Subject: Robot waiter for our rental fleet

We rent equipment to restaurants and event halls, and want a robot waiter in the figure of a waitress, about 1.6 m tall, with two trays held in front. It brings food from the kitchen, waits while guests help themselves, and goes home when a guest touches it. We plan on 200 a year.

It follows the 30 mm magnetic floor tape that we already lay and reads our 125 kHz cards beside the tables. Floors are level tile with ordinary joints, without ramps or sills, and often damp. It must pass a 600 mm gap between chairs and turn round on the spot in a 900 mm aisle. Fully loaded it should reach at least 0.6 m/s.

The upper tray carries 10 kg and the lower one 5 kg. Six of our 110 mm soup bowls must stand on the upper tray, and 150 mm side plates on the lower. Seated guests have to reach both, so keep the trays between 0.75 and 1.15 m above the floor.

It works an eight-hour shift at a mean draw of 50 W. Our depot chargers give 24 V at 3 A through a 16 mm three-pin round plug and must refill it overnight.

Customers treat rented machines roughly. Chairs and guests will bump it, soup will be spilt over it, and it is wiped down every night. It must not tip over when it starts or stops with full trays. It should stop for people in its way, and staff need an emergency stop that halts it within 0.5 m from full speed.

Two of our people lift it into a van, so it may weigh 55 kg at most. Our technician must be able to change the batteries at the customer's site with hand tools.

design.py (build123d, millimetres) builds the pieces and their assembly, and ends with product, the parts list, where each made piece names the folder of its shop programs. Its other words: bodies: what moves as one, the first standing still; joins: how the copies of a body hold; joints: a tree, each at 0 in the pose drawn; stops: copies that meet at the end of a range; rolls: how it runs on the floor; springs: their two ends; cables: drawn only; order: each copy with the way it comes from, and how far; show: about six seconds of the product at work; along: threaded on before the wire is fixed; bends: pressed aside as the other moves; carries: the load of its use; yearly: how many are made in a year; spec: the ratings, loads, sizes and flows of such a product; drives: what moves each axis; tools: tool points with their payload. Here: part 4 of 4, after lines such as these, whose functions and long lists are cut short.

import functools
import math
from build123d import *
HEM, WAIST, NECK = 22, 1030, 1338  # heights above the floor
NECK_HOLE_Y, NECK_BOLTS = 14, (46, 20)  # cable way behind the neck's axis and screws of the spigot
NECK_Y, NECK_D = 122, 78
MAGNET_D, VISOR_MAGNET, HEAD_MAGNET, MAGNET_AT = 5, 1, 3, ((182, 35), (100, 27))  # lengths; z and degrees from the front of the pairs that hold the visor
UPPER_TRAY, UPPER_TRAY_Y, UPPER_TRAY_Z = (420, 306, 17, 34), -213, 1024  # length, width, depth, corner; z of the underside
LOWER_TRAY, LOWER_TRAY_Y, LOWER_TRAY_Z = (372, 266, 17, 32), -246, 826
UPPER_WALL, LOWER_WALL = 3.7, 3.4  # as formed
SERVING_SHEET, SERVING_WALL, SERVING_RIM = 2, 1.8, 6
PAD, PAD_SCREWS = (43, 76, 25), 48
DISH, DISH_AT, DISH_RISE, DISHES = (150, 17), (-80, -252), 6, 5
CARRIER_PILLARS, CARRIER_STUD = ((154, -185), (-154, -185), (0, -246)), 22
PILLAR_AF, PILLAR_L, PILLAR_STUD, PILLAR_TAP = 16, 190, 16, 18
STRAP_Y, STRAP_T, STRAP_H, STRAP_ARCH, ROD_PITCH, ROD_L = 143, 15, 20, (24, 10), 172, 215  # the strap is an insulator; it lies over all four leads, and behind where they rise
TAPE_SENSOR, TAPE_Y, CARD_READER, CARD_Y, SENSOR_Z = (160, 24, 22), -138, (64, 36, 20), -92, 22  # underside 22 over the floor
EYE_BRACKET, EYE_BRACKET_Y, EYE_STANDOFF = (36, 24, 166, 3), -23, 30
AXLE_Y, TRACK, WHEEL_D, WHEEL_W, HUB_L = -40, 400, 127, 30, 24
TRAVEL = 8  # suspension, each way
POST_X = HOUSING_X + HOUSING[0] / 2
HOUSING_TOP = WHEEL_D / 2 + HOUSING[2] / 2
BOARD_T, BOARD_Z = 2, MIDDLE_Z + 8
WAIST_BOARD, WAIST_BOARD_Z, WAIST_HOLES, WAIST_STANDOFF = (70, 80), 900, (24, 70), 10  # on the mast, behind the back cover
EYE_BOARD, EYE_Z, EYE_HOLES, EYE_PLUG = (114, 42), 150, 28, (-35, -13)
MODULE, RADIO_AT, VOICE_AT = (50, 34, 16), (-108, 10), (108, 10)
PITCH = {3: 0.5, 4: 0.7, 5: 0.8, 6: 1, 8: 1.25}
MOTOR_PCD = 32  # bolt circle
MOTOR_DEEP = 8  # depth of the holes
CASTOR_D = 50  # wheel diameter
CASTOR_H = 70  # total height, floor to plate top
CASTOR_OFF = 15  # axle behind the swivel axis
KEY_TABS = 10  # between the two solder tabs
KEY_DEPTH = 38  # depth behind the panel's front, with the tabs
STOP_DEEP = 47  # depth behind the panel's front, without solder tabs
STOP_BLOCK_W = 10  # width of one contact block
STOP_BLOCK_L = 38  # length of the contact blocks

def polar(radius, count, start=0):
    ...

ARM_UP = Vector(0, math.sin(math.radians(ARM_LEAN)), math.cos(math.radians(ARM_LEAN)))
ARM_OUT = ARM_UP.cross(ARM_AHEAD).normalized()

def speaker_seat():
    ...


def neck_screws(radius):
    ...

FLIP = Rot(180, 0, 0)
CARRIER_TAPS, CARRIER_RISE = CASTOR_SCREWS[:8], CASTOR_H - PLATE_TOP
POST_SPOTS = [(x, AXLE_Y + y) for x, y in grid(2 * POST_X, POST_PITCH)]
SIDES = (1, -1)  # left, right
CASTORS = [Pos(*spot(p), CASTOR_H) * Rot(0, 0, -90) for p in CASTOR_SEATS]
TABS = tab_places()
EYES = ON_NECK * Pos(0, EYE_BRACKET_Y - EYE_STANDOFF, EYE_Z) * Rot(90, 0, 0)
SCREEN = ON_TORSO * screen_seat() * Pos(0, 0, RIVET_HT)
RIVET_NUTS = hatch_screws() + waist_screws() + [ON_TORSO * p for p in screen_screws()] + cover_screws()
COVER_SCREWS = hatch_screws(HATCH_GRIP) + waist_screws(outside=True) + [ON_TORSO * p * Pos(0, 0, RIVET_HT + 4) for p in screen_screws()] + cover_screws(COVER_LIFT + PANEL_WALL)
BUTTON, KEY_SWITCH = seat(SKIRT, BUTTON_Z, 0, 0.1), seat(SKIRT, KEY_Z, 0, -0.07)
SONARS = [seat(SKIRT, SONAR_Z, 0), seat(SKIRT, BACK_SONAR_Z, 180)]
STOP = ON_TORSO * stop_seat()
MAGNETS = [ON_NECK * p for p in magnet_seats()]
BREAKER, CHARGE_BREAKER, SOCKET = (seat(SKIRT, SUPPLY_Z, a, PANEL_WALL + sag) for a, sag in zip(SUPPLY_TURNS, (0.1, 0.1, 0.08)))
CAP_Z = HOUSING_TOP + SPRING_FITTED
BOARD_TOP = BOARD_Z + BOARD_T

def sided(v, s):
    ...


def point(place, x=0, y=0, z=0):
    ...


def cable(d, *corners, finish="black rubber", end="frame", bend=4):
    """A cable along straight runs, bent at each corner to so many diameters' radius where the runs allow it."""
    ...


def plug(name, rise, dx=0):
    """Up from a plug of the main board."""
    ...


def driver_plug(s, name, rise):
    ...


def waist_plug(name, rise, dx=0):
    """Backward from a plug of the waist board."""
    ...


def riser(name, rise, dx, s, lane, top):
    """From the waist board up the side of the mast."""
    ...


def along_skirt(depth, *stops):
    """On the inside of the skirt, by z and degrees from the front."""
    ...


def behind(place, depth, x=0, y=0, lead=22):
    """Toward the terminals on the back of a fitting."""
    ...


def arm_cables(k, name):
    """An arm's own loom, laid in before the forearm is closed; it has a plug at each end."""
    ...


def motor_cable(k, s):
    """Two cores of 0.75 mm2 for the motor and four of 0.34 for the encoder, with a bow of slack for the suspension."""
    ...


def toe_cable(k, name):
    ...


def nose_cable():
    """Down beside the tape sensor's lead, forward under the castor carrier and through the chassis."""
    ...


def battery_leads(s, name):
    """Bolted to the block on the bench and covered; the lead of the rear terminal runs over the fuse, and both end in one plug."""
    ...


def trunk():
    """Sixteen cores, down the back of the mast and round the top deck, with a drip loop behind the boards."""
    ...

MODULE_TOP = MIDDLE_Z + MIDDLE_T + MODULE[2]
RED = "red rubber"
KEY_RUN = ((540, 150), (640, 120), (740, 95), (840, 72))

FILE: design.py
# Rails
#   24 V       two 12.8 V 24 Ah blocks, each with a 15 A fuse and a plug of its own, in series on the main board; 10 A breaker, key switch, 10 A fuse, and 2 A for the controls
#   charge     3 A through a 5 A breaker and a blocking diode, so that the socket's pins are dead; no driving while the charger is in
#   24 V drive precharged through 100 ohms, then switched by relay K1; 3.5 A peak to each driver board
#   12 V 1 A   converter on the main board: touch screen, tape sensor, card reader, sonars, voice module, eyes
#   5 V 1 A    converter on the main board: controller, encoders, range and tray sensors, return pads, radio
# Stop button
#   first NC contact   coil of K1 and the precharge
#   second NC contact  both drivers' sleep inputs and brake relays; the controller reads it, and won't start again if the drive rail stayed up
# Obstacles
#   ahead   the tray sensors' fields overlap from 0.2 m before the lower tray, and cover 0.75 to 1.3 m over the floor from 0.45 m; a stop from full speed takes 0.3 m
#   a hit   each driver reports its current and its faults; the controller stops when the current jumps or an encoder lags, and at a touch of the start button or a pad
# The loom is tied to pillars, mast and skirt, and its leads end in crimped plugs, ring tags or solder joints
# Loads
#   left and right motor, 2.8 A rated, with encoder   driver board, plug "motor", 10 A plugs at both ends of the lead; drivers on plugs "power" and "drive" of the main board
#   brake                                             no holding brake; with the stop pressed or the supply off, a relay lays each motor on 33 ohms: 1.1 m/s2, 0.4 m from full speed
#   breakers, key switch, charge socket               plug "panel"
#   tape sensor, card reader, radio, voice module     plugs "tape", "card", "radio", "voice"
#   sonars, range sensors under the hem               plugs "sonar", "back sonar", "left toe", "middle toe", "right toe"
#   waist board                                       plug "trunk"
#   stop and start button, screen, eyes, speaker      waist board, plugs "stop", "button", "screen", "eyes", "speaker"
#   tray sensor and return pad of each hand           waist board, plugs "left arm", "right arm"
CABLES = [
    *battery_leads(1, "left battery"), *battery_leads(-1, "right battery"),
    cable(3, *plug("panel", 96, -2), (36, 140, 375), *behind(BREAKER, 32, 0, -8), finish=RED),
    cable(3, *behind(BREAKER, 32, 0, 8)[::-1], *along_skirt(8, *KEY_RUN), *behind(KEY_SWITCH, KEY_DEPTH, 0, -KEY_TABS / 2), finish=RED),
    cable(3, *plug("panel", 84, -6), (70, 150, 370), *along_skirt(12, *KEY_RUN), *behind(KEY_SWITCH, KEY_DEPTH, 0, KEY_TABS / 2), finish=RED),
    cable(3, *behind(SOCKET, 12, 3, 2, 48)[::-1], *behind(CHARGE_BREAKER, 32, 0, 8, 26), finish=RED),
    cable(3, *plug("panel", 104, 2), (-8, 144, 380), *behind(CHARGE_BREAKER, 32, 0, -8), finish=RED),
    cable(3, *plug("panel", 112, 6), (-30, 150, 385), *behind(SOCKET, 12, -3, 2)),
    *[cable(5, *plug(f"{name} power", rise), *driver_plug(s, "power", rise)) for s, name, rise in ((1, "left", 52), (-1, "right", 34))],
    *[cable(4, *plug(f"{name} drive", 26), *driver_plug(s, "signal", 26)) for s, name in ((1, "left"), (-1, "right"))],
    *[motor_cable(k, s) for k, s in enumerate(SIDES)],
    cable(4, *plug("tape", 66), (-4, CARD_Y, BOARD_TOP + 66), (-4, CARD_Y, 150), (-4, TAPE_Y, 90), (-4, TAPE_Y, SENSOR_Z + TAPE_SENSOR[2])),
    cable(4, *plug("card", 60), (4, CARD_Y, BOARD_TOP + 60), (4, CARD_Y, SENSOR_Z + CARD_READER[2])),
    toe_cable(0, "left toe"), toe_cable(1, "right toe"), nose_cable(),
    cable(4, *plug("sonar", 70), *along_skirt(8, (290, 135), (290, 105), (280, 70), (260, 40)), *behind(SONARS[0], 46, lead=30)),
    cable(4, *plug("back sonar", 90), (80, 140, 370), (70, 130, 490), *behind(SONARS[1], 46, lead=30)),
    *[cable(3, *plug(name, 34), (x, y, BOARD_TOP + 34), (x, y, MODULE_TOP)) for name, (x, y) in (("radio", RADIO_AT), ("voice", VOICE_AT))],
    trunk(),
    cable(3, *waist_plug("speaker", 34), (56, 100, 892), (50, 10, 915), point(speaker_seat(), 0, -42, -30), point(speaker_seat(), 0, -23.2, -19)),
    cable(3, *waist_plug("button", 22), (-54, 100, 892), (-46, 0, 892), *behind(BUTTON, 37, lead=20)),
    *[cable(3, *waist_plug("stop", 24, 4 * v), (-17 - 4 * v, 104, WAIST - 75), (-5 * v, 75, WAIST - 20),
            *[point(STOP, v * STOP_BLOCK_W / 2, y - STOP_BLOCK_L / 2, 8 - STOP_DEEP) for y in (-20, 5)]) for v in SIDES],
    cable(4, *riser("screen", 22, 0, 1, 5, 1090), (30, 90, 1130), *behind(SCREEN, 22, -30, -35)),
    cable(3, *riser("eyes", 28, 0, 1, 3, 1150), (38, 52, 1282), (38, 108, 1282), (0, NECK_Y + NECK_HOLE_Y, NECK - 32), (0, NECK_Y + NECK_HOLE_Y, NECK + 60), point(EYES, EYE_PLUG[0], -50, -25),
          point(EYES, EYE_PLUG[0], -34, 13), point(EYES, *EYE_PLUG, 13), point(EYES, *EYE_PLUG, BOARD_T + 1)),
    *arm_cables(0, "left arm"), *arm_cables(1, "right arm"),
]


# ================================================================ product
def of(name, *numbers):
    return [f"{name}-{n}" for n in numbers or (1,)]


def first(name, count, skip=0):
    return of(name, *range(skip + 1, skip + count + 1))


def put(copies, way=(0, 0, 1), travel=30):
    return {"put": copies, "from": list(way), "travel": travel}


def screwed(name, places, travel=20, skip=0):
    """One step for each screw or fitting that comes along its own axis."""
    return [put(of(name, skip + k + 1), p.z_axis.direction, travel) for k, p in enumerate(places)]


def made(name, material, finish, **more):
    return {name: {"folder": name.lower().replace(" ", "_"), "material": material, "finish": finish, **more}}


def thread(d, start, end, male=False, pitch=None):
    return {"male": male, "d": d, "pitch": pitch or PITCH[d], "from": list(start), "to": list(end)}


def pillar_threads(length, stud):
    return [thread(8, (0, 0, 0), (0, 0, PILLAR_TAP)), thread(8, (0, 0, length + 2.65), (0, 0, length + stud), True)]


def unit(bought, *parts):
    """The parts of one bought unit: name, material, finish, grams and threads."""
    return {name: {"bought": bought, "material": material, "finish": finish, "grams": grams, **({"threads": threads} if threads else {})} for name, material, finish, grams, *threads in parts}


UP, DOWN, AHEAD, BEHIND = (0, 0, 1), (0, 0, -1), (0, -1, 0), (0, 1, 0)
WHITE, BLUE, ZINC, POWDER = "#f4f3ee paint", "#1467a8 paint", "zinc steel", "dark grey paint"
STEEL, SHEET_ALU, BAR_ALU = "mild steel S235", "aluminium 5052-H32", "aluminium 6061-T6"
NAMES = ("left", "right")

PIECES = {
    **made("Skirt front", "ABS", BLUE), **made("Skirt back", "ABS", WHITE), **made("Skirt left", "ABS", WHITE), **made("Skirt right", "ABS", WHITE), **made("Hatch", "ABS", WHITE),
    **made("Back cover", "ABS", WHITE), **made("Grille", "PA12", WHITE), **made("Torso", "PA6", WHITE), **made("Head", "PA6", WHITE), **made("Visor", "resin", "#0b0b12 plastic"), **made("Sleeve", "PA6", BLUE),
    **{k: v for side in ("Left", "Right") for part, material in (("forearm outer", "ABS"), ("forearm inner", "ABS"), ("hand", "PA12")) for k, v in made(f"{side} {part}", material, WHITE).items()},
    **made("Upper tray", "ABS", "#f4f3ee plastic"), **made("Lower tray", "ABS", "#f4f3ee plastic"), **made("Serving tray", "ABS", "#26262a plastic"),
    **made("Left bracket", STEEL, WHITE), **made("Right bracket", STEEL, WHITE), **made("Hand plate", STEEL, WHITE), **made("Tray buffer", "rubber", "black rubber"),
    **made("Arm core", STEEL, WHITE), **made("Arm head", STEEL, WHITE), **made("Shoulder flange", STEEL, POWDER), **made("Shoulder bar", STEEL, POWDER),
    **made("Mast", STEEL, POWDER), **made("Mast foot", STEEL, POWDER), **made("Yoke", STEEL, POWDER), **made("Neck spigot", BAR_ALU, "aluminium"), **made("Neck bracket", STEEL, ZINC), **made("Eye bracket", STEEL, ZINC),
    **made("Chassis plate", SHEET_ALU, "aluminium"), **made("Castor bridge", STEEL, ZINC), **made("Middle deck", STEEL, ZINC), **made("Top deck", STEEL, ZINC),
    **made("Skirt tab", STEEL, ZINC), **made("Battery clip", STEEL, ZINC), **made("Battery strap", "acetal (POM)", "black plastic"), **made("Ballast", STEEL, ZINC),
    **made("Pillar", BAR_ALU, "aluminium", threads=pillar_threads(PILLAR_L, PILLAR_STUD)),
    **made("Drive housing", BAR_ALU, "aluminium"), **made("Motor plate", STEEL, ZINC), **made("Wheel washer", STEEL, ZINC), **made("Axle", "steel C45", "blackened steel"), **made("Guide post", "steel C45", "blackened steel"),
    **made("Inner spacer", "stainless steel 303", "stainless steel"), **made("Outer spacer", "stainless steel 303", "stainless steel"),
    **made("Spring", "spring steel", "steel"), **made("Spring cap", "free-cutting steel 11SMnPb30", ZINC), **made("Bump washer", "rubber", "black rubber"),
    **made("Main board", "FR4", "green plastic"), **made("Driver board", "FR4", "green plastic"), **made("Eye board", "FR4", "black plastic"), **made("Waist board", "FR4", "green plastic"),
    **made("Castor carrier", STEEL, ZINC), **made("Carrier pillar", BAR_ALU, "aluminium", threads=pillar_threads(CARRIER_RISE, CARRIER_STUD)),
    **made("Skid", "acetal (POM)", "black plastic"), **made("Roll buffer", "TPE", "#d9651e rubber"), **made("Yoke saddle", STEEL, POWDER),
    **{name: {"bought": size} for size, names in {
        "ISO4762 M4x10": ("Sensor screw", "Motor screw"), "ISO4762 M4x16": ("Spigot screw",), "ISO4762 M5x12": ("Bridge screw", "Housing screw"), "ISO4762 M6x30": ("Outer yoke screw",), "ISO7380 M6x35": ("Inner yoke screw",),
        "ISO4762 M5x16": ("Skid screw",), "ISO4762 M8x12": ("Mast screw",), "ISO4762 M8x16": ("Shoulder screw",), "ISO7380 M4x8": ("Eye bracket screw", "Neck screw", "Bracket screw"), "ISO7380 M5x8": ("Castor screw", "Clip screw"),
        "ISO7380 M5x12": ("Wheel screw",), "ISO4017 M5x12": ("Hem screw",), "ISO7380 M6x16": ("Post screw",), "ISO7380 M8x20": ("Pillar screw",), "ISO10642 M4x16": ("Tray screw",),
        "ISO7045 M3x6": ("Board screw", "Eye screw", "Waist board screw"), "ISO7045 M3x8": ("Module screw", "Pad screw"), "ISO4026 M5x8": ("Set screw",), "TAPPING 2.9x6.5": ("Speaker screw",),
        "ISO7380 M4x16": ("Cover screw",), "ISO7040 M8": ("Post nut", "Deck nut", "Carrier nut"), "ISO7040 M6": ("Rod nut",),
        f"MAGNET {MAGNET_D}x{VISOR_MAGNET}": ("Visor magnet",), f"MAGNET {MAGNET_D}x{HEAD_MAGNET}": ("Head magnet",),
        "ISO7089 M8": ("Post washer", "Shoulder washer"), "ISO7089 M6": ("Yoke washer",), f"ROD M6x{ROD_L}": ("Tie rod",), "CLINCH M5": ("Tab nut",), "CLINCH M3": ("Module nut",), "STANDOFF M3x8": ("Board standoff",),
        "ISO2338 4x12": ("Motor dowel", "Shoulder dowel"), "BEARING 6201": ("Bearing outer ring", "Bearing inner ring")}.items() for name in names},
    **unit("planetary gear motor 42 mm, 24 V, 110 rpm, 2.7 N m, encoder with 10 A side plug", ("Gearhead", "steel and zinc", "steel", 350, *[thread(4, (x, y, 0), (x, y, -MOTOR_DEEP)) for x, y in polar(MOTOR_PCD / 2, 4, 45)]),
           ("Motor", ZINC, "grey zinc steel", 352), ("Motor shaft", "steel C45", "steel", 11.8), ("Motor plug", "PA6", "white plastic", 2)),
    **unit("drive wheel 127 x 30, treaded non-marking rubber 65 Shore A on aluminium, bore 12 with keyway", ("Wheel centre", "aluminium", "aluminium", 210), ("Tyre", "nitrile rubber", "grey rubber", 130)),
    **unit("swivel castor with 15 mm trail, top plate 60 x 60, 50 x 20 rubber, 40 kg", ("Castor plate", ZINC, ZINC, 86), ("Castor fork", ZINC, ZINC, 93), ("Castor wheel", "rubber", "grey", 33)),
    **unit("sintered bronze bush 12 x 16 x 20", ("Guide bush", "sintered bronze SINT-A50, oil-soaked", "bronze, brass-coloured", 11.6)),
    **unit("bore circlip DIN 472 32 x 1.2, groove 33.7 x 1.3", ("Circlip", "spring steel", "blackened spring steel", 2.3)),
    **unit("parallel key DIN6885 A 4 x 4 x 16, steel C45", ("Parallel key", "steel C45", "steel", 1.9)),
    **unit("blind rivet nut M4, flat head, sheet 0.5-3, steel", ("Rivet nut", ZINC, ZINC, 1.38, thread(4, (0, 0, -5.5), (0, 0, -10)))),
    **{k: v for name, length, grams in (("Eye standoff", EYE_STANDOFF, 6.5), ("Waist standoff", WAIST_STANDOFF, 2.2)) for k, v in unit(
        f"hexagon standoff, male and female, M3 x {length}", (name, "brass", "brass", grams, thread(3, (0, 0, 0), (0, 0, -6), True), thread(3, (0, 0, length), (0, 0, length - 7)))).items()},
    **unit("thick washer DIN 7349, 6.4 x 17 x 3", ("Foot washer", ZINC, ZINC, 4.6)),
    **unit("self-adhesive EPDM foam strip, 12 wide, 7 thick, cut from the roll", ("Hatch seal", "EPDM foam", "black rubber", 2)),
    **unit("self-adhesive EPDM foam strip, 6 wide, 2 thick, cut from the roll", ("Cover seal", "EPDM foam", "black rubber", 1)),
    **{k: v for side in NAMES for k, v in unit(f"gap-filling methacrylate adhesive, {side} lap", (f"{side.capitalize()} lap bond", "methacrylate resin", "#f4f3ee plastic", 50)).items()},
    **unit("bead of white silicone sealant", ("Waist seal", "silicone rubber", "#f4f3ee rubber", 7)),
    **unit("insulating boot for an M5 battery terminal", ("Terminal boot", "rubber", "black rubber", 2.4)),
    **unit("in-line holder with a 15 A blade fuse, 32 V, self-adhesive", ("Battery fuse", "PA6", "black plastic", 8)),
    **unit("rubber grommet for a 25 mm hole, 25 x 19, 2 mm panel", ("Middle grommet", "rubber", "black rubber", 3)),
    **unit("push-in cable bushing for a 20 mm hole, bore 16", ("Cable bushing", "PA6", "black plastic", 1.7)),
    **unit("lithium iron phosphate battery 12.8 V 24 Ah with protection circuit, for two in series, 181 x 77 x 167", ("Battery", "ABS", "dark grey plastic", 2900)),
    **unit("magnetic tape sensor, 16 points, 12 V 0.5 W, analogue and PNP outputs", ("Tape sensor", "aluminium", "black plastic", 150)),
    **unit("RFID card reader 125 kHz, 12 V 0.8 W, Wiegand output", ("Card reader", "ABS", "black plastic", 60)),
    **unit("radio receiver module 2.4 GHz, 5 V 0.2 W", ("Radio module", "ABS", "black plastic", 25)),
    **unit("voice module with amplifier, 12 V 5 W", ("Voice module", "ABS", "black plastic", 30)),
    **unit("ultrasonic sensor M18, wide beam, 0.07 to 1 m, 12 V 0.4 W, analogue output", ("Sonar", "PBT", "black plastic", 35, thread(18, (0, 0, 0), (0, 0, -40), True, 1)), ("Sonar nut", "PBT", "black plastic", 2, thread(18, (0, 0, 0), (0, 0, 4), pitch=1))),
    **unit("infrared range sensor, 0.1 to 1.5 m, 5 V 0.2 W", ("Range sensor", "ABS", "black plastic", 8), ("Range plug", "PA6", "black plastic", 0.3)),
    **unit("time-of-flight range sensor, 8 x 8 zones over 60 x 60 degrees, to 1.5 m, serial output, 5 V 0.3 W", ("Tray sensor", "ABS", "black plastic", 8), ("Tray sensor plug", "PA6", "black plastic", 0.3)),
    **unit("lit touch pad 43 x 76, 5 V 0.3 W", ("Return pad", "ABS", "#dcdce2 plastic", 55, *[thread(3, (0, v * PAD_SCREWS / 2 - 8, 0), (0, v * PAD_SCREWS / 2 - 8, 8)) for v in SIDES]),
           ("Pad glass", "acrylic", "#0b0b12 plastic", 4), ("Pad plug", "PA6", "black plastic", 0.3)),
    **unit("touch screen 7 inch, serial, 12 V 3 W", ("Touch screen", "ABS", "black plastic", 300), ("Screen glass", "acrylic", "#101838 plastic", 25)),
    **{k: v for name, amps in (("Breaker", 10), ("Charge breaker", 5)) for k, v in unit(
        f"thermal circuit breaker {amps} A, push to reset", (name, "PA6", "black plastic", 18, thread(9.6, (0, 0, 0), (0, 0, 10), True, 1)),
        (f"{name} nut", "brass", "nickel", 2, thread(9.6, (0, 0, 0), (0, 0, 3), pitch=1))).items()},
    **unit("GX aviation connector, 16 mm panel socket, 3 pins, 125 V, 7 A", ("Charge socket shell", "zinc alloy, nickel plated", "nickel", 9.6, thread(16, (0, 0, 0), (0, 0, 11.5), True, 1)),
           ("Charge socket insert", "phenolic", "black plastic", 1.2), ("Charge socket pins", "brass, silver plated", "brass", 1.4), ("Charge socket nut", "brass, nickel plated", "nickel", 1.4, thread(16, (0, 0, 2), (0, 0, 4), pitch=1))),
    **unit("panel push button 22 mm, momentary, flush, 5 A, lit 24 V", ("Start button body", "stainless steel 304", "stainless steel", 28.8, thread(22, (0, 0, 0), (0, 0, -16), True, 1)),
           ("Start button", "stainless steel 304", "stainless steel", 4.8), ("Start button nut", "nickel brass", "nickel", 5, thread(22, (0, 0, -2), (0, 0, -5), pitch=1))),
    **unit("key switch 22 mm with solder tabs, on and off, 24 V 15 A", ("Key switch head", "pa6", "black plastic", 22, thread(22, (0, 0, -2), (0, 0, -16), True, 1.5)), ("Key switch lock", "zinc alloy", "blackened steel", 24),
           ("Key switch nut", "pa6", "grey plastic", 2.5, thread(22, (0, 0, -2), (0, 0, -6.9), pitch=1.5))),
    **unit("emergency stop button 22 mm, 40 mm head, twist release, 2 NC", ("Stop button body", "pa6", "black plastic", 14, thread(22, (0, 0, -13), (0, 0, -0.5), True, 1.5)), ("Stop button head", "pa6", "red plastic", 14),
           ("Stop button nut", "pa6", "grey plastic", 4, thread(22, (0, 0, -8.1), (0, 0, -2), pitch=1.5)), ("Stop button contacts", "pa6", "grey plastic", 28)),
    **unit("full-range loudspeaker 52 x 52 x 32, 8 ohm, 5 W", ("Speaker frame", ZINC, ZINC, 67), ("Speaker magnet", "hard ferrite", "black ferrite", 37), ("Speaker cone", "paper", "black paper", 1.4),
           ("Speaker terminals", "tinned brass on fibre board", "tin", 0.4)),
    **unit("neckerchief 50 x 50 cm", ("Scarf", "fabric", "#8e2046 fabric", 25)),
    **unit("melamine bowl 110", ("Bowl", "melamine", "#f6f3ea plastic", 75)), **unit("melamine side plate 150", ("Side plate", "melamine", "#f6f3ea plastic", 95)),
    **unit("serving spoon 190", ("Spoon", "stainless steel 304", "stainless steel", 45)),
}
for name in ("Bowl", "Side plate", "Spoon"):
    PIECES[name]["prop"] = True
for name in ("Speaker cone", "Circlip", "Middle grommet"):
    PIECES[name]["flexible"] = True


def carriage(k):
    return [c for n in ("Drive housing", "Outer spacer", "Circlip", "Gearhead", "Motor", "Motor plug", "Motor plate") for c in of(n, k + 1)] + [
        c for n in ("Bearing outer ring", "Motor dowel") for c in first(n, 2, 2 * k)] + [c for n in ("Guide bush", "Motor screw", "Housing screw") for c in first(n, 4, 4 * k)]


def wheel(k):
    return [c for n in ("Axle", "Set screw", "Parallel key", "Wheel centre", "Tyre", "Wheel washer", "Wheel screw", "Motor shaft") for c in of(n, k + 1)] + first("Bearing inner ring", 2, 2 * k) + first("Inner spacer", 2, 2 * k)


def castor_steps(n):
    return [put(of("Castor plate", n) + of("Castor fork", n) + of("Castor wheel", n), DOWN, 50), put(first("Castor screw", 4, 4 * n - 4), DOWN, 12)]


def drive_steps(k):
    n, outer, inner = k + 1, (SIDES[k], 0, 0), (-SIDES[k], 0, 0)
    return [{"group": f"{NAMES[k]} motor", "steps": [{"put": of("Gearhead", n) + of("Motor", n) + of("Motor shaft", n) + of("Motor plug", n)}, put(of("Motor plate", n), outer), put(first("Motor screw", 4, 4 * k), outer)]},
            {"group": f"{NAMES[k]} drive", "steps": [
                {"put": of("Drive housing", n)}, put(of("Guide bush", 4 * k + 1, 4 * k + 3), DOWN), put(of("Guide bush", 4 * k + 2, 4 * k + 4)), put(first("Motor dowel", 2, 2 * k), inner),
                put(of("Bearing outer ring", 2 * n) + of("Bearing inner ring", 2 * n), inner, 45), put(of("Outer spacer", n), inner, 35), put(of("Inner spacer", 2 * n - 1), inner, 35),
                put(of("Bearing outer ring", 2 * n - 1) + of("Bearing inner ring", 2 * n - 1), inner), put(of("Circlip", n), inner, 20), put(of("Axle", n), inner, 70),
                put([f"@{NAMES[k]} motor"], inner), put(first("Housing screw", 4, 4 * k), inner), put(of("Set screw", n)), put(of("Inner spacer", 2 * n), outer, 35),
                put(of("Parallel key", n)), put(of("Wheel centre", n) + of("Tyre", n), outer), put(of("Wheel washer", n), outer), put(of("Wheel screw", n), outer)]}]


def arm_steps(k):
    n, s, side = k + 1, SIDES[k], NAMES[k].capitalize()
    return [{"group": f"{NAMES[k]} bar", "steps": [{"put": of("Shoulder bar", n)}, put(of("Shoulder flange", n), (s, 0, 0))]},
            {"group": f"{NAMES[k]} arm", "steps": [
                {"put": of("Arm core", n)}, put(of("Arm head", n), (-s, 0, 0)), put(of("Hand plate", n)), put(first("Shoulder dowel", 2, 2 * k), (-s, 0, 0)),
                put(of(f"{side} forearm outer"), sided(ARM_OUT, s), 60), put(of(f"{side} forearm inner"), sided(-ARM_OUT, s), 60), put(of(f"{side} hand"), DOWN, 40),
                put(of("Sleeve", n), ARM_UP, 170), put([f"@{NAMES[k]} bar"], (-s, 0, 0)), put(first("Shoulder washer", 2, 2 * k), (-s, 0, 0)), put(first("Shoulder screw", 2, 2 * k), (-s, 0, 0))]}]


def outward(place, sign=1):
    return place.z_axis.direction * sign


# Service. Batteries and boards come out by the hatch; arms, torso and skirt unplug behind the back cover.
# The visor lifts off its magnets and the eye board comes out by the face; the head is then free to leave the neck.
# For wheels, drives and castors the whole body lifts off the base in one piece, by 420 mm: through the hatch, pull the plugs
# "panel", "trunk", "sonar" and "back sonar" and take out the four mast screws; then the four hem screws.
ORDER = [
    {"put": of("Chassis plate")}, put(first("Cable bushing", 3)), *[put(of("Range sensor", n) + of("Range plug", n), DOWN, 10) for n in (1, 2, 3)],
    put(first("Skid", 4), DOWN, 5), put(first("Skid screw", 4), DOWN, 25),
    put(first("Battery clip", 4), UP, 40), put(first("Clip screw", 4), UP, 40),
    {"group": "front castors", "steps": [{"put": of("Castor carrier")}, *castor_steps(1), *castor_steps(2)]},
    *[{"group": f"rear castor {n}", "steps": [{"put": of("Castor bridge", n)}, *castor_steps(n + 2)]} for n in (1, 2)],
    put(first("Carrier pillar", 3)), put(first("Pillar screw", 3, 4), DOWN, 22), put(["@front castors"], UP, 60), put(first("Carrier nut", 3)),
    *[put([f"@rear castor {n}"], UP, 60) for n in (1, 2)], put(first("Bridge screw", 8)),
    put(first("Ballast", 2), UP, 80), put(first("Pillar screw", 4, 7), DOWN, 22),
    put(of("Tape sensor") + of("Card reader")), put(first("Sensor screw", 4)),
    put(first("Guide post", 4)), put(first("Bump washer", 4), UP, 130),
    *drive_steps(0), *drive_steps(1), put(["@left drive"], UP, 160), put(["@right drive"], UP, 160),
    put(first("Foot washer", 4), DOWN, 10), put(first("Post screw", 4), DOWN, 18),  # tightened with the drives on their posts
    *[{"group": f"cap {n}", "steps": [{"put": of("Spring cap", n)}, put(of("Roll buffer", n), DOWN, 40)]} for n in range(1, 5)],
    put(first("Spring", 4), UP, 75), *[put([f"@cap {n}"], UP, 75) for n in range(1, 5)], put(first("Post washer", 4)), put(first("Post nut", 4)),
    put(first("Tie rod", 2), UP, 200), put(first("Rod nut", 2), DOWN, 12),
    put(first("Pillar", 4), UP, 200), put(first("Pillar screw", 4), DOWN, 22),
    {"group": "middle deck", "steps": [{"put": of("Middle deck")}, put(first("Board standoff", 12), DOWN), put(first("Module nut", 4), DOWN), put(first("Middle grommet", 2))]},
    put(["@middle deck"]), put(of("Main board") + first("Driver board", 2) + of("Radio module") + of("Voice module")), put(first("Board screw", 12) + first("Module screw", 4)), put(first("Pillar", 4, 4)),
    {"group": "mast", "steps": [{"put": of("Mast foot")}, put(of("Mast")), put(of("Yoke"), BEHIND), put(of("Yoke saddle"), BEHIND)]},
    {"group": "top deck", "steps": [{"put": of("Top deck")}, put(["@mast"]), put(first("Mast screw", 4), DOWN),
                                    put(first("Waist standoff", 4), BEHIND), put(of("Waist board"), BEHIND), put(first("Waist board screw", 4), BEHIND)]},
    put(["@top deck"], UP, 45), put(first("Deck nut", 4)),
    *[{"group": f"battery {n}", "steps": [{"put": of("Battery", n)}, put(first("Terminal boot", 2, 2 * n - 2)), put(of("Battery fuse", n))]} for n in (1, 2)],
    put(["@battery 1"], BEHIND, 260), put(["@battery 2"], BEHIND, 260), put(first("Battery clip", 2, 4), BEHIND, 70), put(first("Clip screw", 2, 4)),  # as they are changed, through the hatch
    {"put": of("Battery strap"), "path": [[0, 0, 35], [0, 100, 0]]}, put(first("Rod nut", 2, 2)),
    {"group": "grille", "steps": [{"put": of("Grille")}, put(of("Speaker frame") + of("Speaker magnet") + of("Speaker cone") + of("Speaker terminals"), outward(speaker_seat(), -1), 60),
                                  put(first("Speaker screw", 4), outward(speaker_seat(), -1))]},
    *[{"group": f"tab {n}", "steps": [{"put": of("Skirt tab", n)}, put(of("Tab nut", n), UP, 10)]} for n in range(1, 5)],
    *[{"group": f"{side} panel", "steps": [{"put": of(f"Skirt {side}")}, put(of(f"{side.capitalize()} lap bond"), (-s, 0, 0), 190)]} for side, s in zip(NAMES, SIDES)],
    {"group": "skirt", "steps": [
        {"put": of("Skirt front")}, put(["@grille"], BEHIND, 100),
        put(of("Start button body") + of("Start button"), outward(BUTTON), 45), put(of("Start button nut"), outward(BUTTON, -1), 45),
        put(of("Key switch head") + of("Key switch lock"), outward(KEY_SWITCH), 45), put(of("Key switch nut"), outward(KEY_SWITCH, -1), 45),
        put(of("Skirt back"), BEHIND), *screwed("Rivet nut", RIVET_NUTS[11:], skip=11),
        *[put(of(name, k + 1), outward(p, way), 55) for k, p in enumerate(SONARS) for name, way in (("Sonar", 1), ("Sonar nut", -1))],
        put(of("Breaker"), outward(BREAKER, -1)), put(of("Breaker nut"), outward(BREAKER)),
        put(of("Charge breaker"), outward(CHARGE_BREAKER, -1)), put(of("Charge breaker nut"), outward(CHARGE_BREAKER)),
        put(of("Charge socket shell") + of("Charge socket insert") + of("Charge socket pins"), outward(SOCKET, -1)), put(of("Charge socket nut"), outward(SOCKET)),
        put(["@left panel"], (1, 0, 0), 190), put(["@right panel"], (-1, 0, 0), 190), *screwed("Rivet nut", RIVET_NUTS[:4]),
        *[put([f"@tab {k + 1}"], t.y_axis.direction) for k, t in enumerate(TABS)]]},
    put(["@skirt"], UP, 1250), put(first("Hem screw", 4), DOWN, 14), put(of("Hatch seal"), BEHIND), put(of("Hatch"), BEHIND), *screwed("Cover screw", COVER_SCREWS[:4]),
    {"group": "torso", "steps": [
        {"put": of("Torso")}, *screwed("Rivet nut", RIVET_NUTS[4:11], skip=4), {"put": of("Neck bracket"), "path": [[0, 0, -18], [0, -45, -45], [0, 0, -37], [0, -35, 0], [0, 0, -240]]},
        put(of("Neck spigot")), put(first("Spigot screw", 4), UP, 40), put(of("Cable bushing", 4)), put(of("Eye bracket")), put(first("Eye bracket screw", 2)),
        put(of("Stop button body") + of("Stop button head"), outward(STOP)),
        *[{"put": of(name), "path": [list(outward(STOP, -travel)), [0, -30, 0], [0, 0, -200]]} for name, travel in (("Stop button nut", 60), ("Stop button contacts", 25))]]},
    {"put": ["@torso"], "path": [[0, 0, 45], [0, 14, 0], [0, 0, 230]]}, *screwed("Cover screw", COVER_SCREWS[4:7], skip=4),
    *arm_steps(0), *arm_steps(1), put(["@left arm"], (1, 0, 0), 150), put(["@right arm"], (-1, 0, 0), 150),
    put(first("Yoke washer", 4), BEHIND, 80), put(first("Inner yoke screw", 2) + first("Outer yoke screw", 2), BEHIND, 80),
    put(of("Touch screen") + of("Screen glass"), outward(SCREEN), 35), put(first("Cover screw", 4, 7), outward(SCREEN)),
    put(of("Cover seal"), BEHIND, 60), put(of("Back cover"), BEHIND, 70), *screwed("Cover screw", COVER_SCREWS[11:], skip=11), {"put": of("Waist seal"), "in_place": "poured"},
    {"group": "head", "steps": [{"put": of("Head")}, *screwed("Head magnet", MAGNETS, 10)]},
    {"group": "visor", "steps": [{"put": of("Visor")}, *screwed("Visor magnet", [p * FLIP for p in MAGNETS], 10)]},
    put(["@head"], UP, 180), *screwed("Neck screw", neck_screws(0)), put(first("Eye standoff", 2), AHEAD, 80), put(of("Eye board"), AHEAD, 50), put(first("Eye screw", 2), AHEAD, 50), put(["@visor"], AHEAD, 60),
    *[{"group": f"{NAMES[k]} bracket", "steps": [{"put": of(f"{NAMES[k].capitalize()} bracket")}, put(of("Return pad", k + 1) + of("Pad glass", k + 1) + of("Pad plug", k + 1), (s, 0, 0)), put(first("Pad screw", 2, 2 * k), (-s, 0, 0))]} for k, s in enumerate(SIDES)],
    put(["@left bracket"], (1, 0, 0), 70), put(["@right bracket"], (-1, 0, 0), 70), put(first("Bracket screw", 4)), put(of("Lower tray"), AHEAD, 260),
    put(first("Tray buffer", 4)), put(of("Upper tray")), put(first("Tray screw", 4)), *[put(of("Tray sensor", n) + of("Tray sensor plug", n), DOWN) for n in (1, 2)], put(of("Serving tray")),
    {"put": of("Scarf"), "in_place": "tied"},
    put(first("Bowl", 6)), *[put([c]) for c in first("Side plate", DISHES)], put(first("Spoon", 3)),
]

product = {
    "name": "Waitress robot with two trays",
    "yearly": 200,
    "pieces": PIECES,
    "bodies": {"frame": of("Chassis plate"),
               **{f"{NAMES[k]} carriage": carriage(k) for k in (0, 1)}, **{f"{NAMES[k]} wheel": wheel(k) for k in (0, 1)},
               **{f"castor {n} fork": of("Castor fork", n) for n in range(1, 5)}, **{f"castor {n} wheel": of("Castor wheel", n) for n in range(1, 5)},
               "start button": of("Start button"), "key": of("Key switch lock"), "stop button": of("Stop button head")},
    "joins": [
        *[[a, b, "weld"] for a, b in [("Mast-1", "Mast foot-1"), ("Mast-1", "Yoke-1"), ("Yoke saddle-1", "Yoke-1")]],  # MIG fillets
        *[[f"{a}-{n}", f"{b}-{n}", "weld"] for n in (1, 2) for a, b in (("Arm core", "Arm head"), ("Arm core", "Hand plate"), ("Shoulder bar", "Shoulder flange"))],
        *[[f"{a.capitalize()} lap bond-1", f"Skirt {b}-1", "glue"] for a in NAMES for b in (a, "front", "back")], ["Grille-1", "Skirt front-1", "glue"],  # methacrylate, as in the arms
        *[[c, f"Skirt {panel}-1", "glue"] for c, panel in zip(first("Skirt tab", 4), ("front", "front", *NAMES))],
        *[[f"{on} magnet-{n}", f"{on}-1", "glue"] for on in ("Head", "Visor") for n in range(1, 5)], *[[f"Visor magnet-{n}", f"Head magnet-{n}", "magnet"] for n in range(1, 5)],
        *[[c, on, "glue"] for c, on in zip(first("Tray sensor", 2) + first("Range sensor", 3), 2 * of("Upper tray") + 3 * of("Chassis plate"))],  # adhesive tape that peels for service
        ["Hatch seal-1", "Skirt back-1", "glue"], ["Cover seal-1", "Skirt back-1", "glue"], ["Waist seal-1", "Torso-1", "glue"],
        *[[c, "Chassis plate-1", "glue"] for c in first("Bump washer", 4)], *[[f"Battery fuse-{n}", f"Battery-{n}", "glue"] for n in (1, 2)],
        *[[a, b, "glue"] for n, side in ((1, "Left"), (2, "Right")) for a, b in (
            (f"{side} forearm outer-1", f"{side} forearm inner-1"), (f"{side} forearm outer-1", f"Arm core-{n}"), (f"{side} forearm outer-1", f"Sleeve-{n}"), (f"{side} hand-1", f"Hand plate-{n}"),
            (f"{side} bracket-1", "Lower tray-1"))],  # the lower tray comes off with its brackets
        *[[c, f"Drive housing-{k // 4 + 1}", "press"] for k, c in enumerate(first("Guide bush", 8))],
        *[[f"{a}-{k + 1}", f"{b}-{k // 2 + 1}", "press"] for a, b in (("Motor dowel", "Drive housing"), ("Shoulder dowel", "Arm head"), ("Terminal boot", "Battery")) for k in range(4)],
        *[[f"Bearing inner ring-{k + 1}", f"Axle-{k // 2 + 1}", "press"] for k in range(4)],  # k5; the outer rings slide into H7, between lip and circlip
        *[[f"Roll buffer-{n}", f"Spring cap-{n}", "press"] for n in range(1, 5)],  # stretched over the sleeve
        *[[c, "Middle deck-1", "press"] for c in first("Board standoff", 12) + first("Module nut", 4)], *[[f"Tab nut-{n}", f"Skirt tab-{n}", "press"] for n in range(1, 5)],
        *[[c, plate, "press"] for c, plate in zip(first("Cable bushing", 4), 3 * of("Chassis plate") + of("Neck spigot"))],  # they grip by ribs

        *[[c, shell, "crimp"] for c, shell in zip(first("Rivet nut", 13), 2 * of("Skirt left") + 2 * of("Skirt right") + 7 * of("Torso") + 2 * of("Skirt back"))],
        ["Charge socket insert-1", "Charge socket shell-1", "glue"],  # fixed in its shell as sold
        # Screws in tapped metal, the set screws and the wheel screws among them, go in with medium threadlocker, and the scarf holds by its knot; neither has a join here
        ["Serving tray-1", "Upper tray-1", "rests"], *[[c, "Serving tray-1", "rests"] for c in first("Bowl", 6)], *[[c, "Lower tray-1", "rests"] for c in first("Spoon", 3)],
        *[[c, under, "rests"] for c, under in zip(first("Side plate", DISHES), of("Lower tray") + first("Side plate", DISHES))]],
    "joints": [
        *[{"name": f"{NAMES[k]} suspension", "type": "slide", "on": "frame", "moves": f"{NAMES[k]} carriage", "at": [s * POST_X, AXLE_Y, WHEEL_D / 2], "axis": [0, 0, 1], "range": [-TRAVEL, TRAVEL]} for k, s in enumerate(SIDES)],
        *[{"name": f"{NAMES[k]} wheel", "type": "hinge", "on": f"{NAMES[k]} carriage", "moves": f"{NAMES[k]} wheel", "at": [s * TRACK / 2, AXLE_Y, WHEEL_D / 2], "axis": [1, 0, 0]} for k, s in enumerate(SIDES)],
        *[{"name": f"castor {k + 1} swivel", "type": "hinge", "on": "frame", "moves": f"castor {k + 1} fork", "at": list(c.position), "axis": [0, 0, 1]} for k, c in enumerate(CASTORS)],
        *[{"name": f"castor {k + 1} wheel", "type": "hinge", "on": f"castor {k + 1} fork", "moves": f"castor {k + 1} wheel", "at": list(point(c, -CASTOR_OFF, 0, CASTOR_D / 2 - CASTOR_H)), "axis": [1, 0, 0]} for k, c in enumerate(CASTORS)],
        {"name": "start button", "type": "slide", "on": "frame", "moves": "start button", "at": list(BUTTON.position), "axis": list(outward(BUTTON, -1)), "range": [0, 3]},
        {"name": "key", "type": "hinge", "on": "frame", "moves": "key", "at": list(KEY_SWITCH.position), "axis": list(outward(KEY_SWITCH)), "range": [-90, 0]},
        {"name": "stop button", "type": "slide", "on": "frame", "moves": "stop button", "at": list(STOP.position), "axis": list(outward(STOP, -1)), "range": [0, 5]}],
    "stops": [{"joint": f"{NAMES[k]} suspension", "at": end, "between": [f"Drive housing-{k + 1}" if end < 0 else f"Guide bush-{4 * k + 2}", f"{other}-{2 * k + 1}"]} for k in (0, 1) for end, other in ((-TRAVEL, "Bump washer"), (TRAVEL, "Spring cap"))],
    "bends": [[f"Roll buffer-{k + 1}", by] for k in range(4) for by in (f"Drive housing-{k // 2 + 1}", f"Guide bush-{2 * k + 2}")],
    "springs": [{"copy": f"Spring-{k + 1}", "from": [f"{NAMES[k // 2]} carriage", [x, y, HOUSING_TOP]], "to": ["frame", [x, y, CAP_Z]]} for k, (x, y) in enumerate(POST_SPOTS)],
    # The driver limits the current to 3.5 A, which gives the peak torque. The controller starts at 0.5 m/s2, brakes at 1 m/s2 and backs at 0.2 m/s.
    # The tape is laid on a level floor without steps.
    "drives": [{"joint": f"{NAMES[k]} wheel", "by": [f"Gearhead-{k + 1}", f"Motor shaft-{k + 1}"], "rated": 2.7, "peak": 3.3, "speed": 660, "brake": False} for k in (0, 1)],
    "tools": [{"on": "Serving tray-1", "at": [0, UPPER_TRAY_Y, UPPER_TRAY_Z + UPPER_WALL + SERVING_WALL], "payload_kg": 10}, {"on": "Lower tray-1", "at": [0, LOWER_TRAY_Y, LOWER_TRAY_Z + LOWER_WALL], "payload_kg": 5}],
    "rolls": {"along": [0, -1, 0], "wheels": [*[[f"{NAMES[k]} wheel", f"Tyre-{k + 1}"] for k in (0, 1)], *[[f"castor {n} wheel", f"Castor wheel-{n}"] for n in range(1, 5)]]},
    "carries": [{"on": ["Upper tray-1"], "newtons": 100}, {"on": ["Lower tray-1"], "newtons": 50}],
    "cables": CABLES,
    "order": ORDER,
    "show": [{"move": {"key": -90}, "light": True, "seconds": 0.4}, {"move": {"start button": 3}, "seconds": 0.2}, {"move": {"start button": 0}, "seconds": 0.2},
             *[{"move": {"roll": roll, **{f"{side} suspension": lift for side in NAMES}}, "seconds": 0.8, "steady": True} for roll, lift in ((300, 0), (600, 2), (900, 0))],
             {"move": {f"castor {n} swivel": 180 for n in range(1, 5)}, "seconds": 0.8}, {"move": {"roll": 0}, "seconds": 2.2}],
    # 50 W is the mean draw over a shift.
    "spec": {"grams": 40000, "size": [None, None, 1600], "volts": 24, "watts": 50, "run_hours": 8},
}
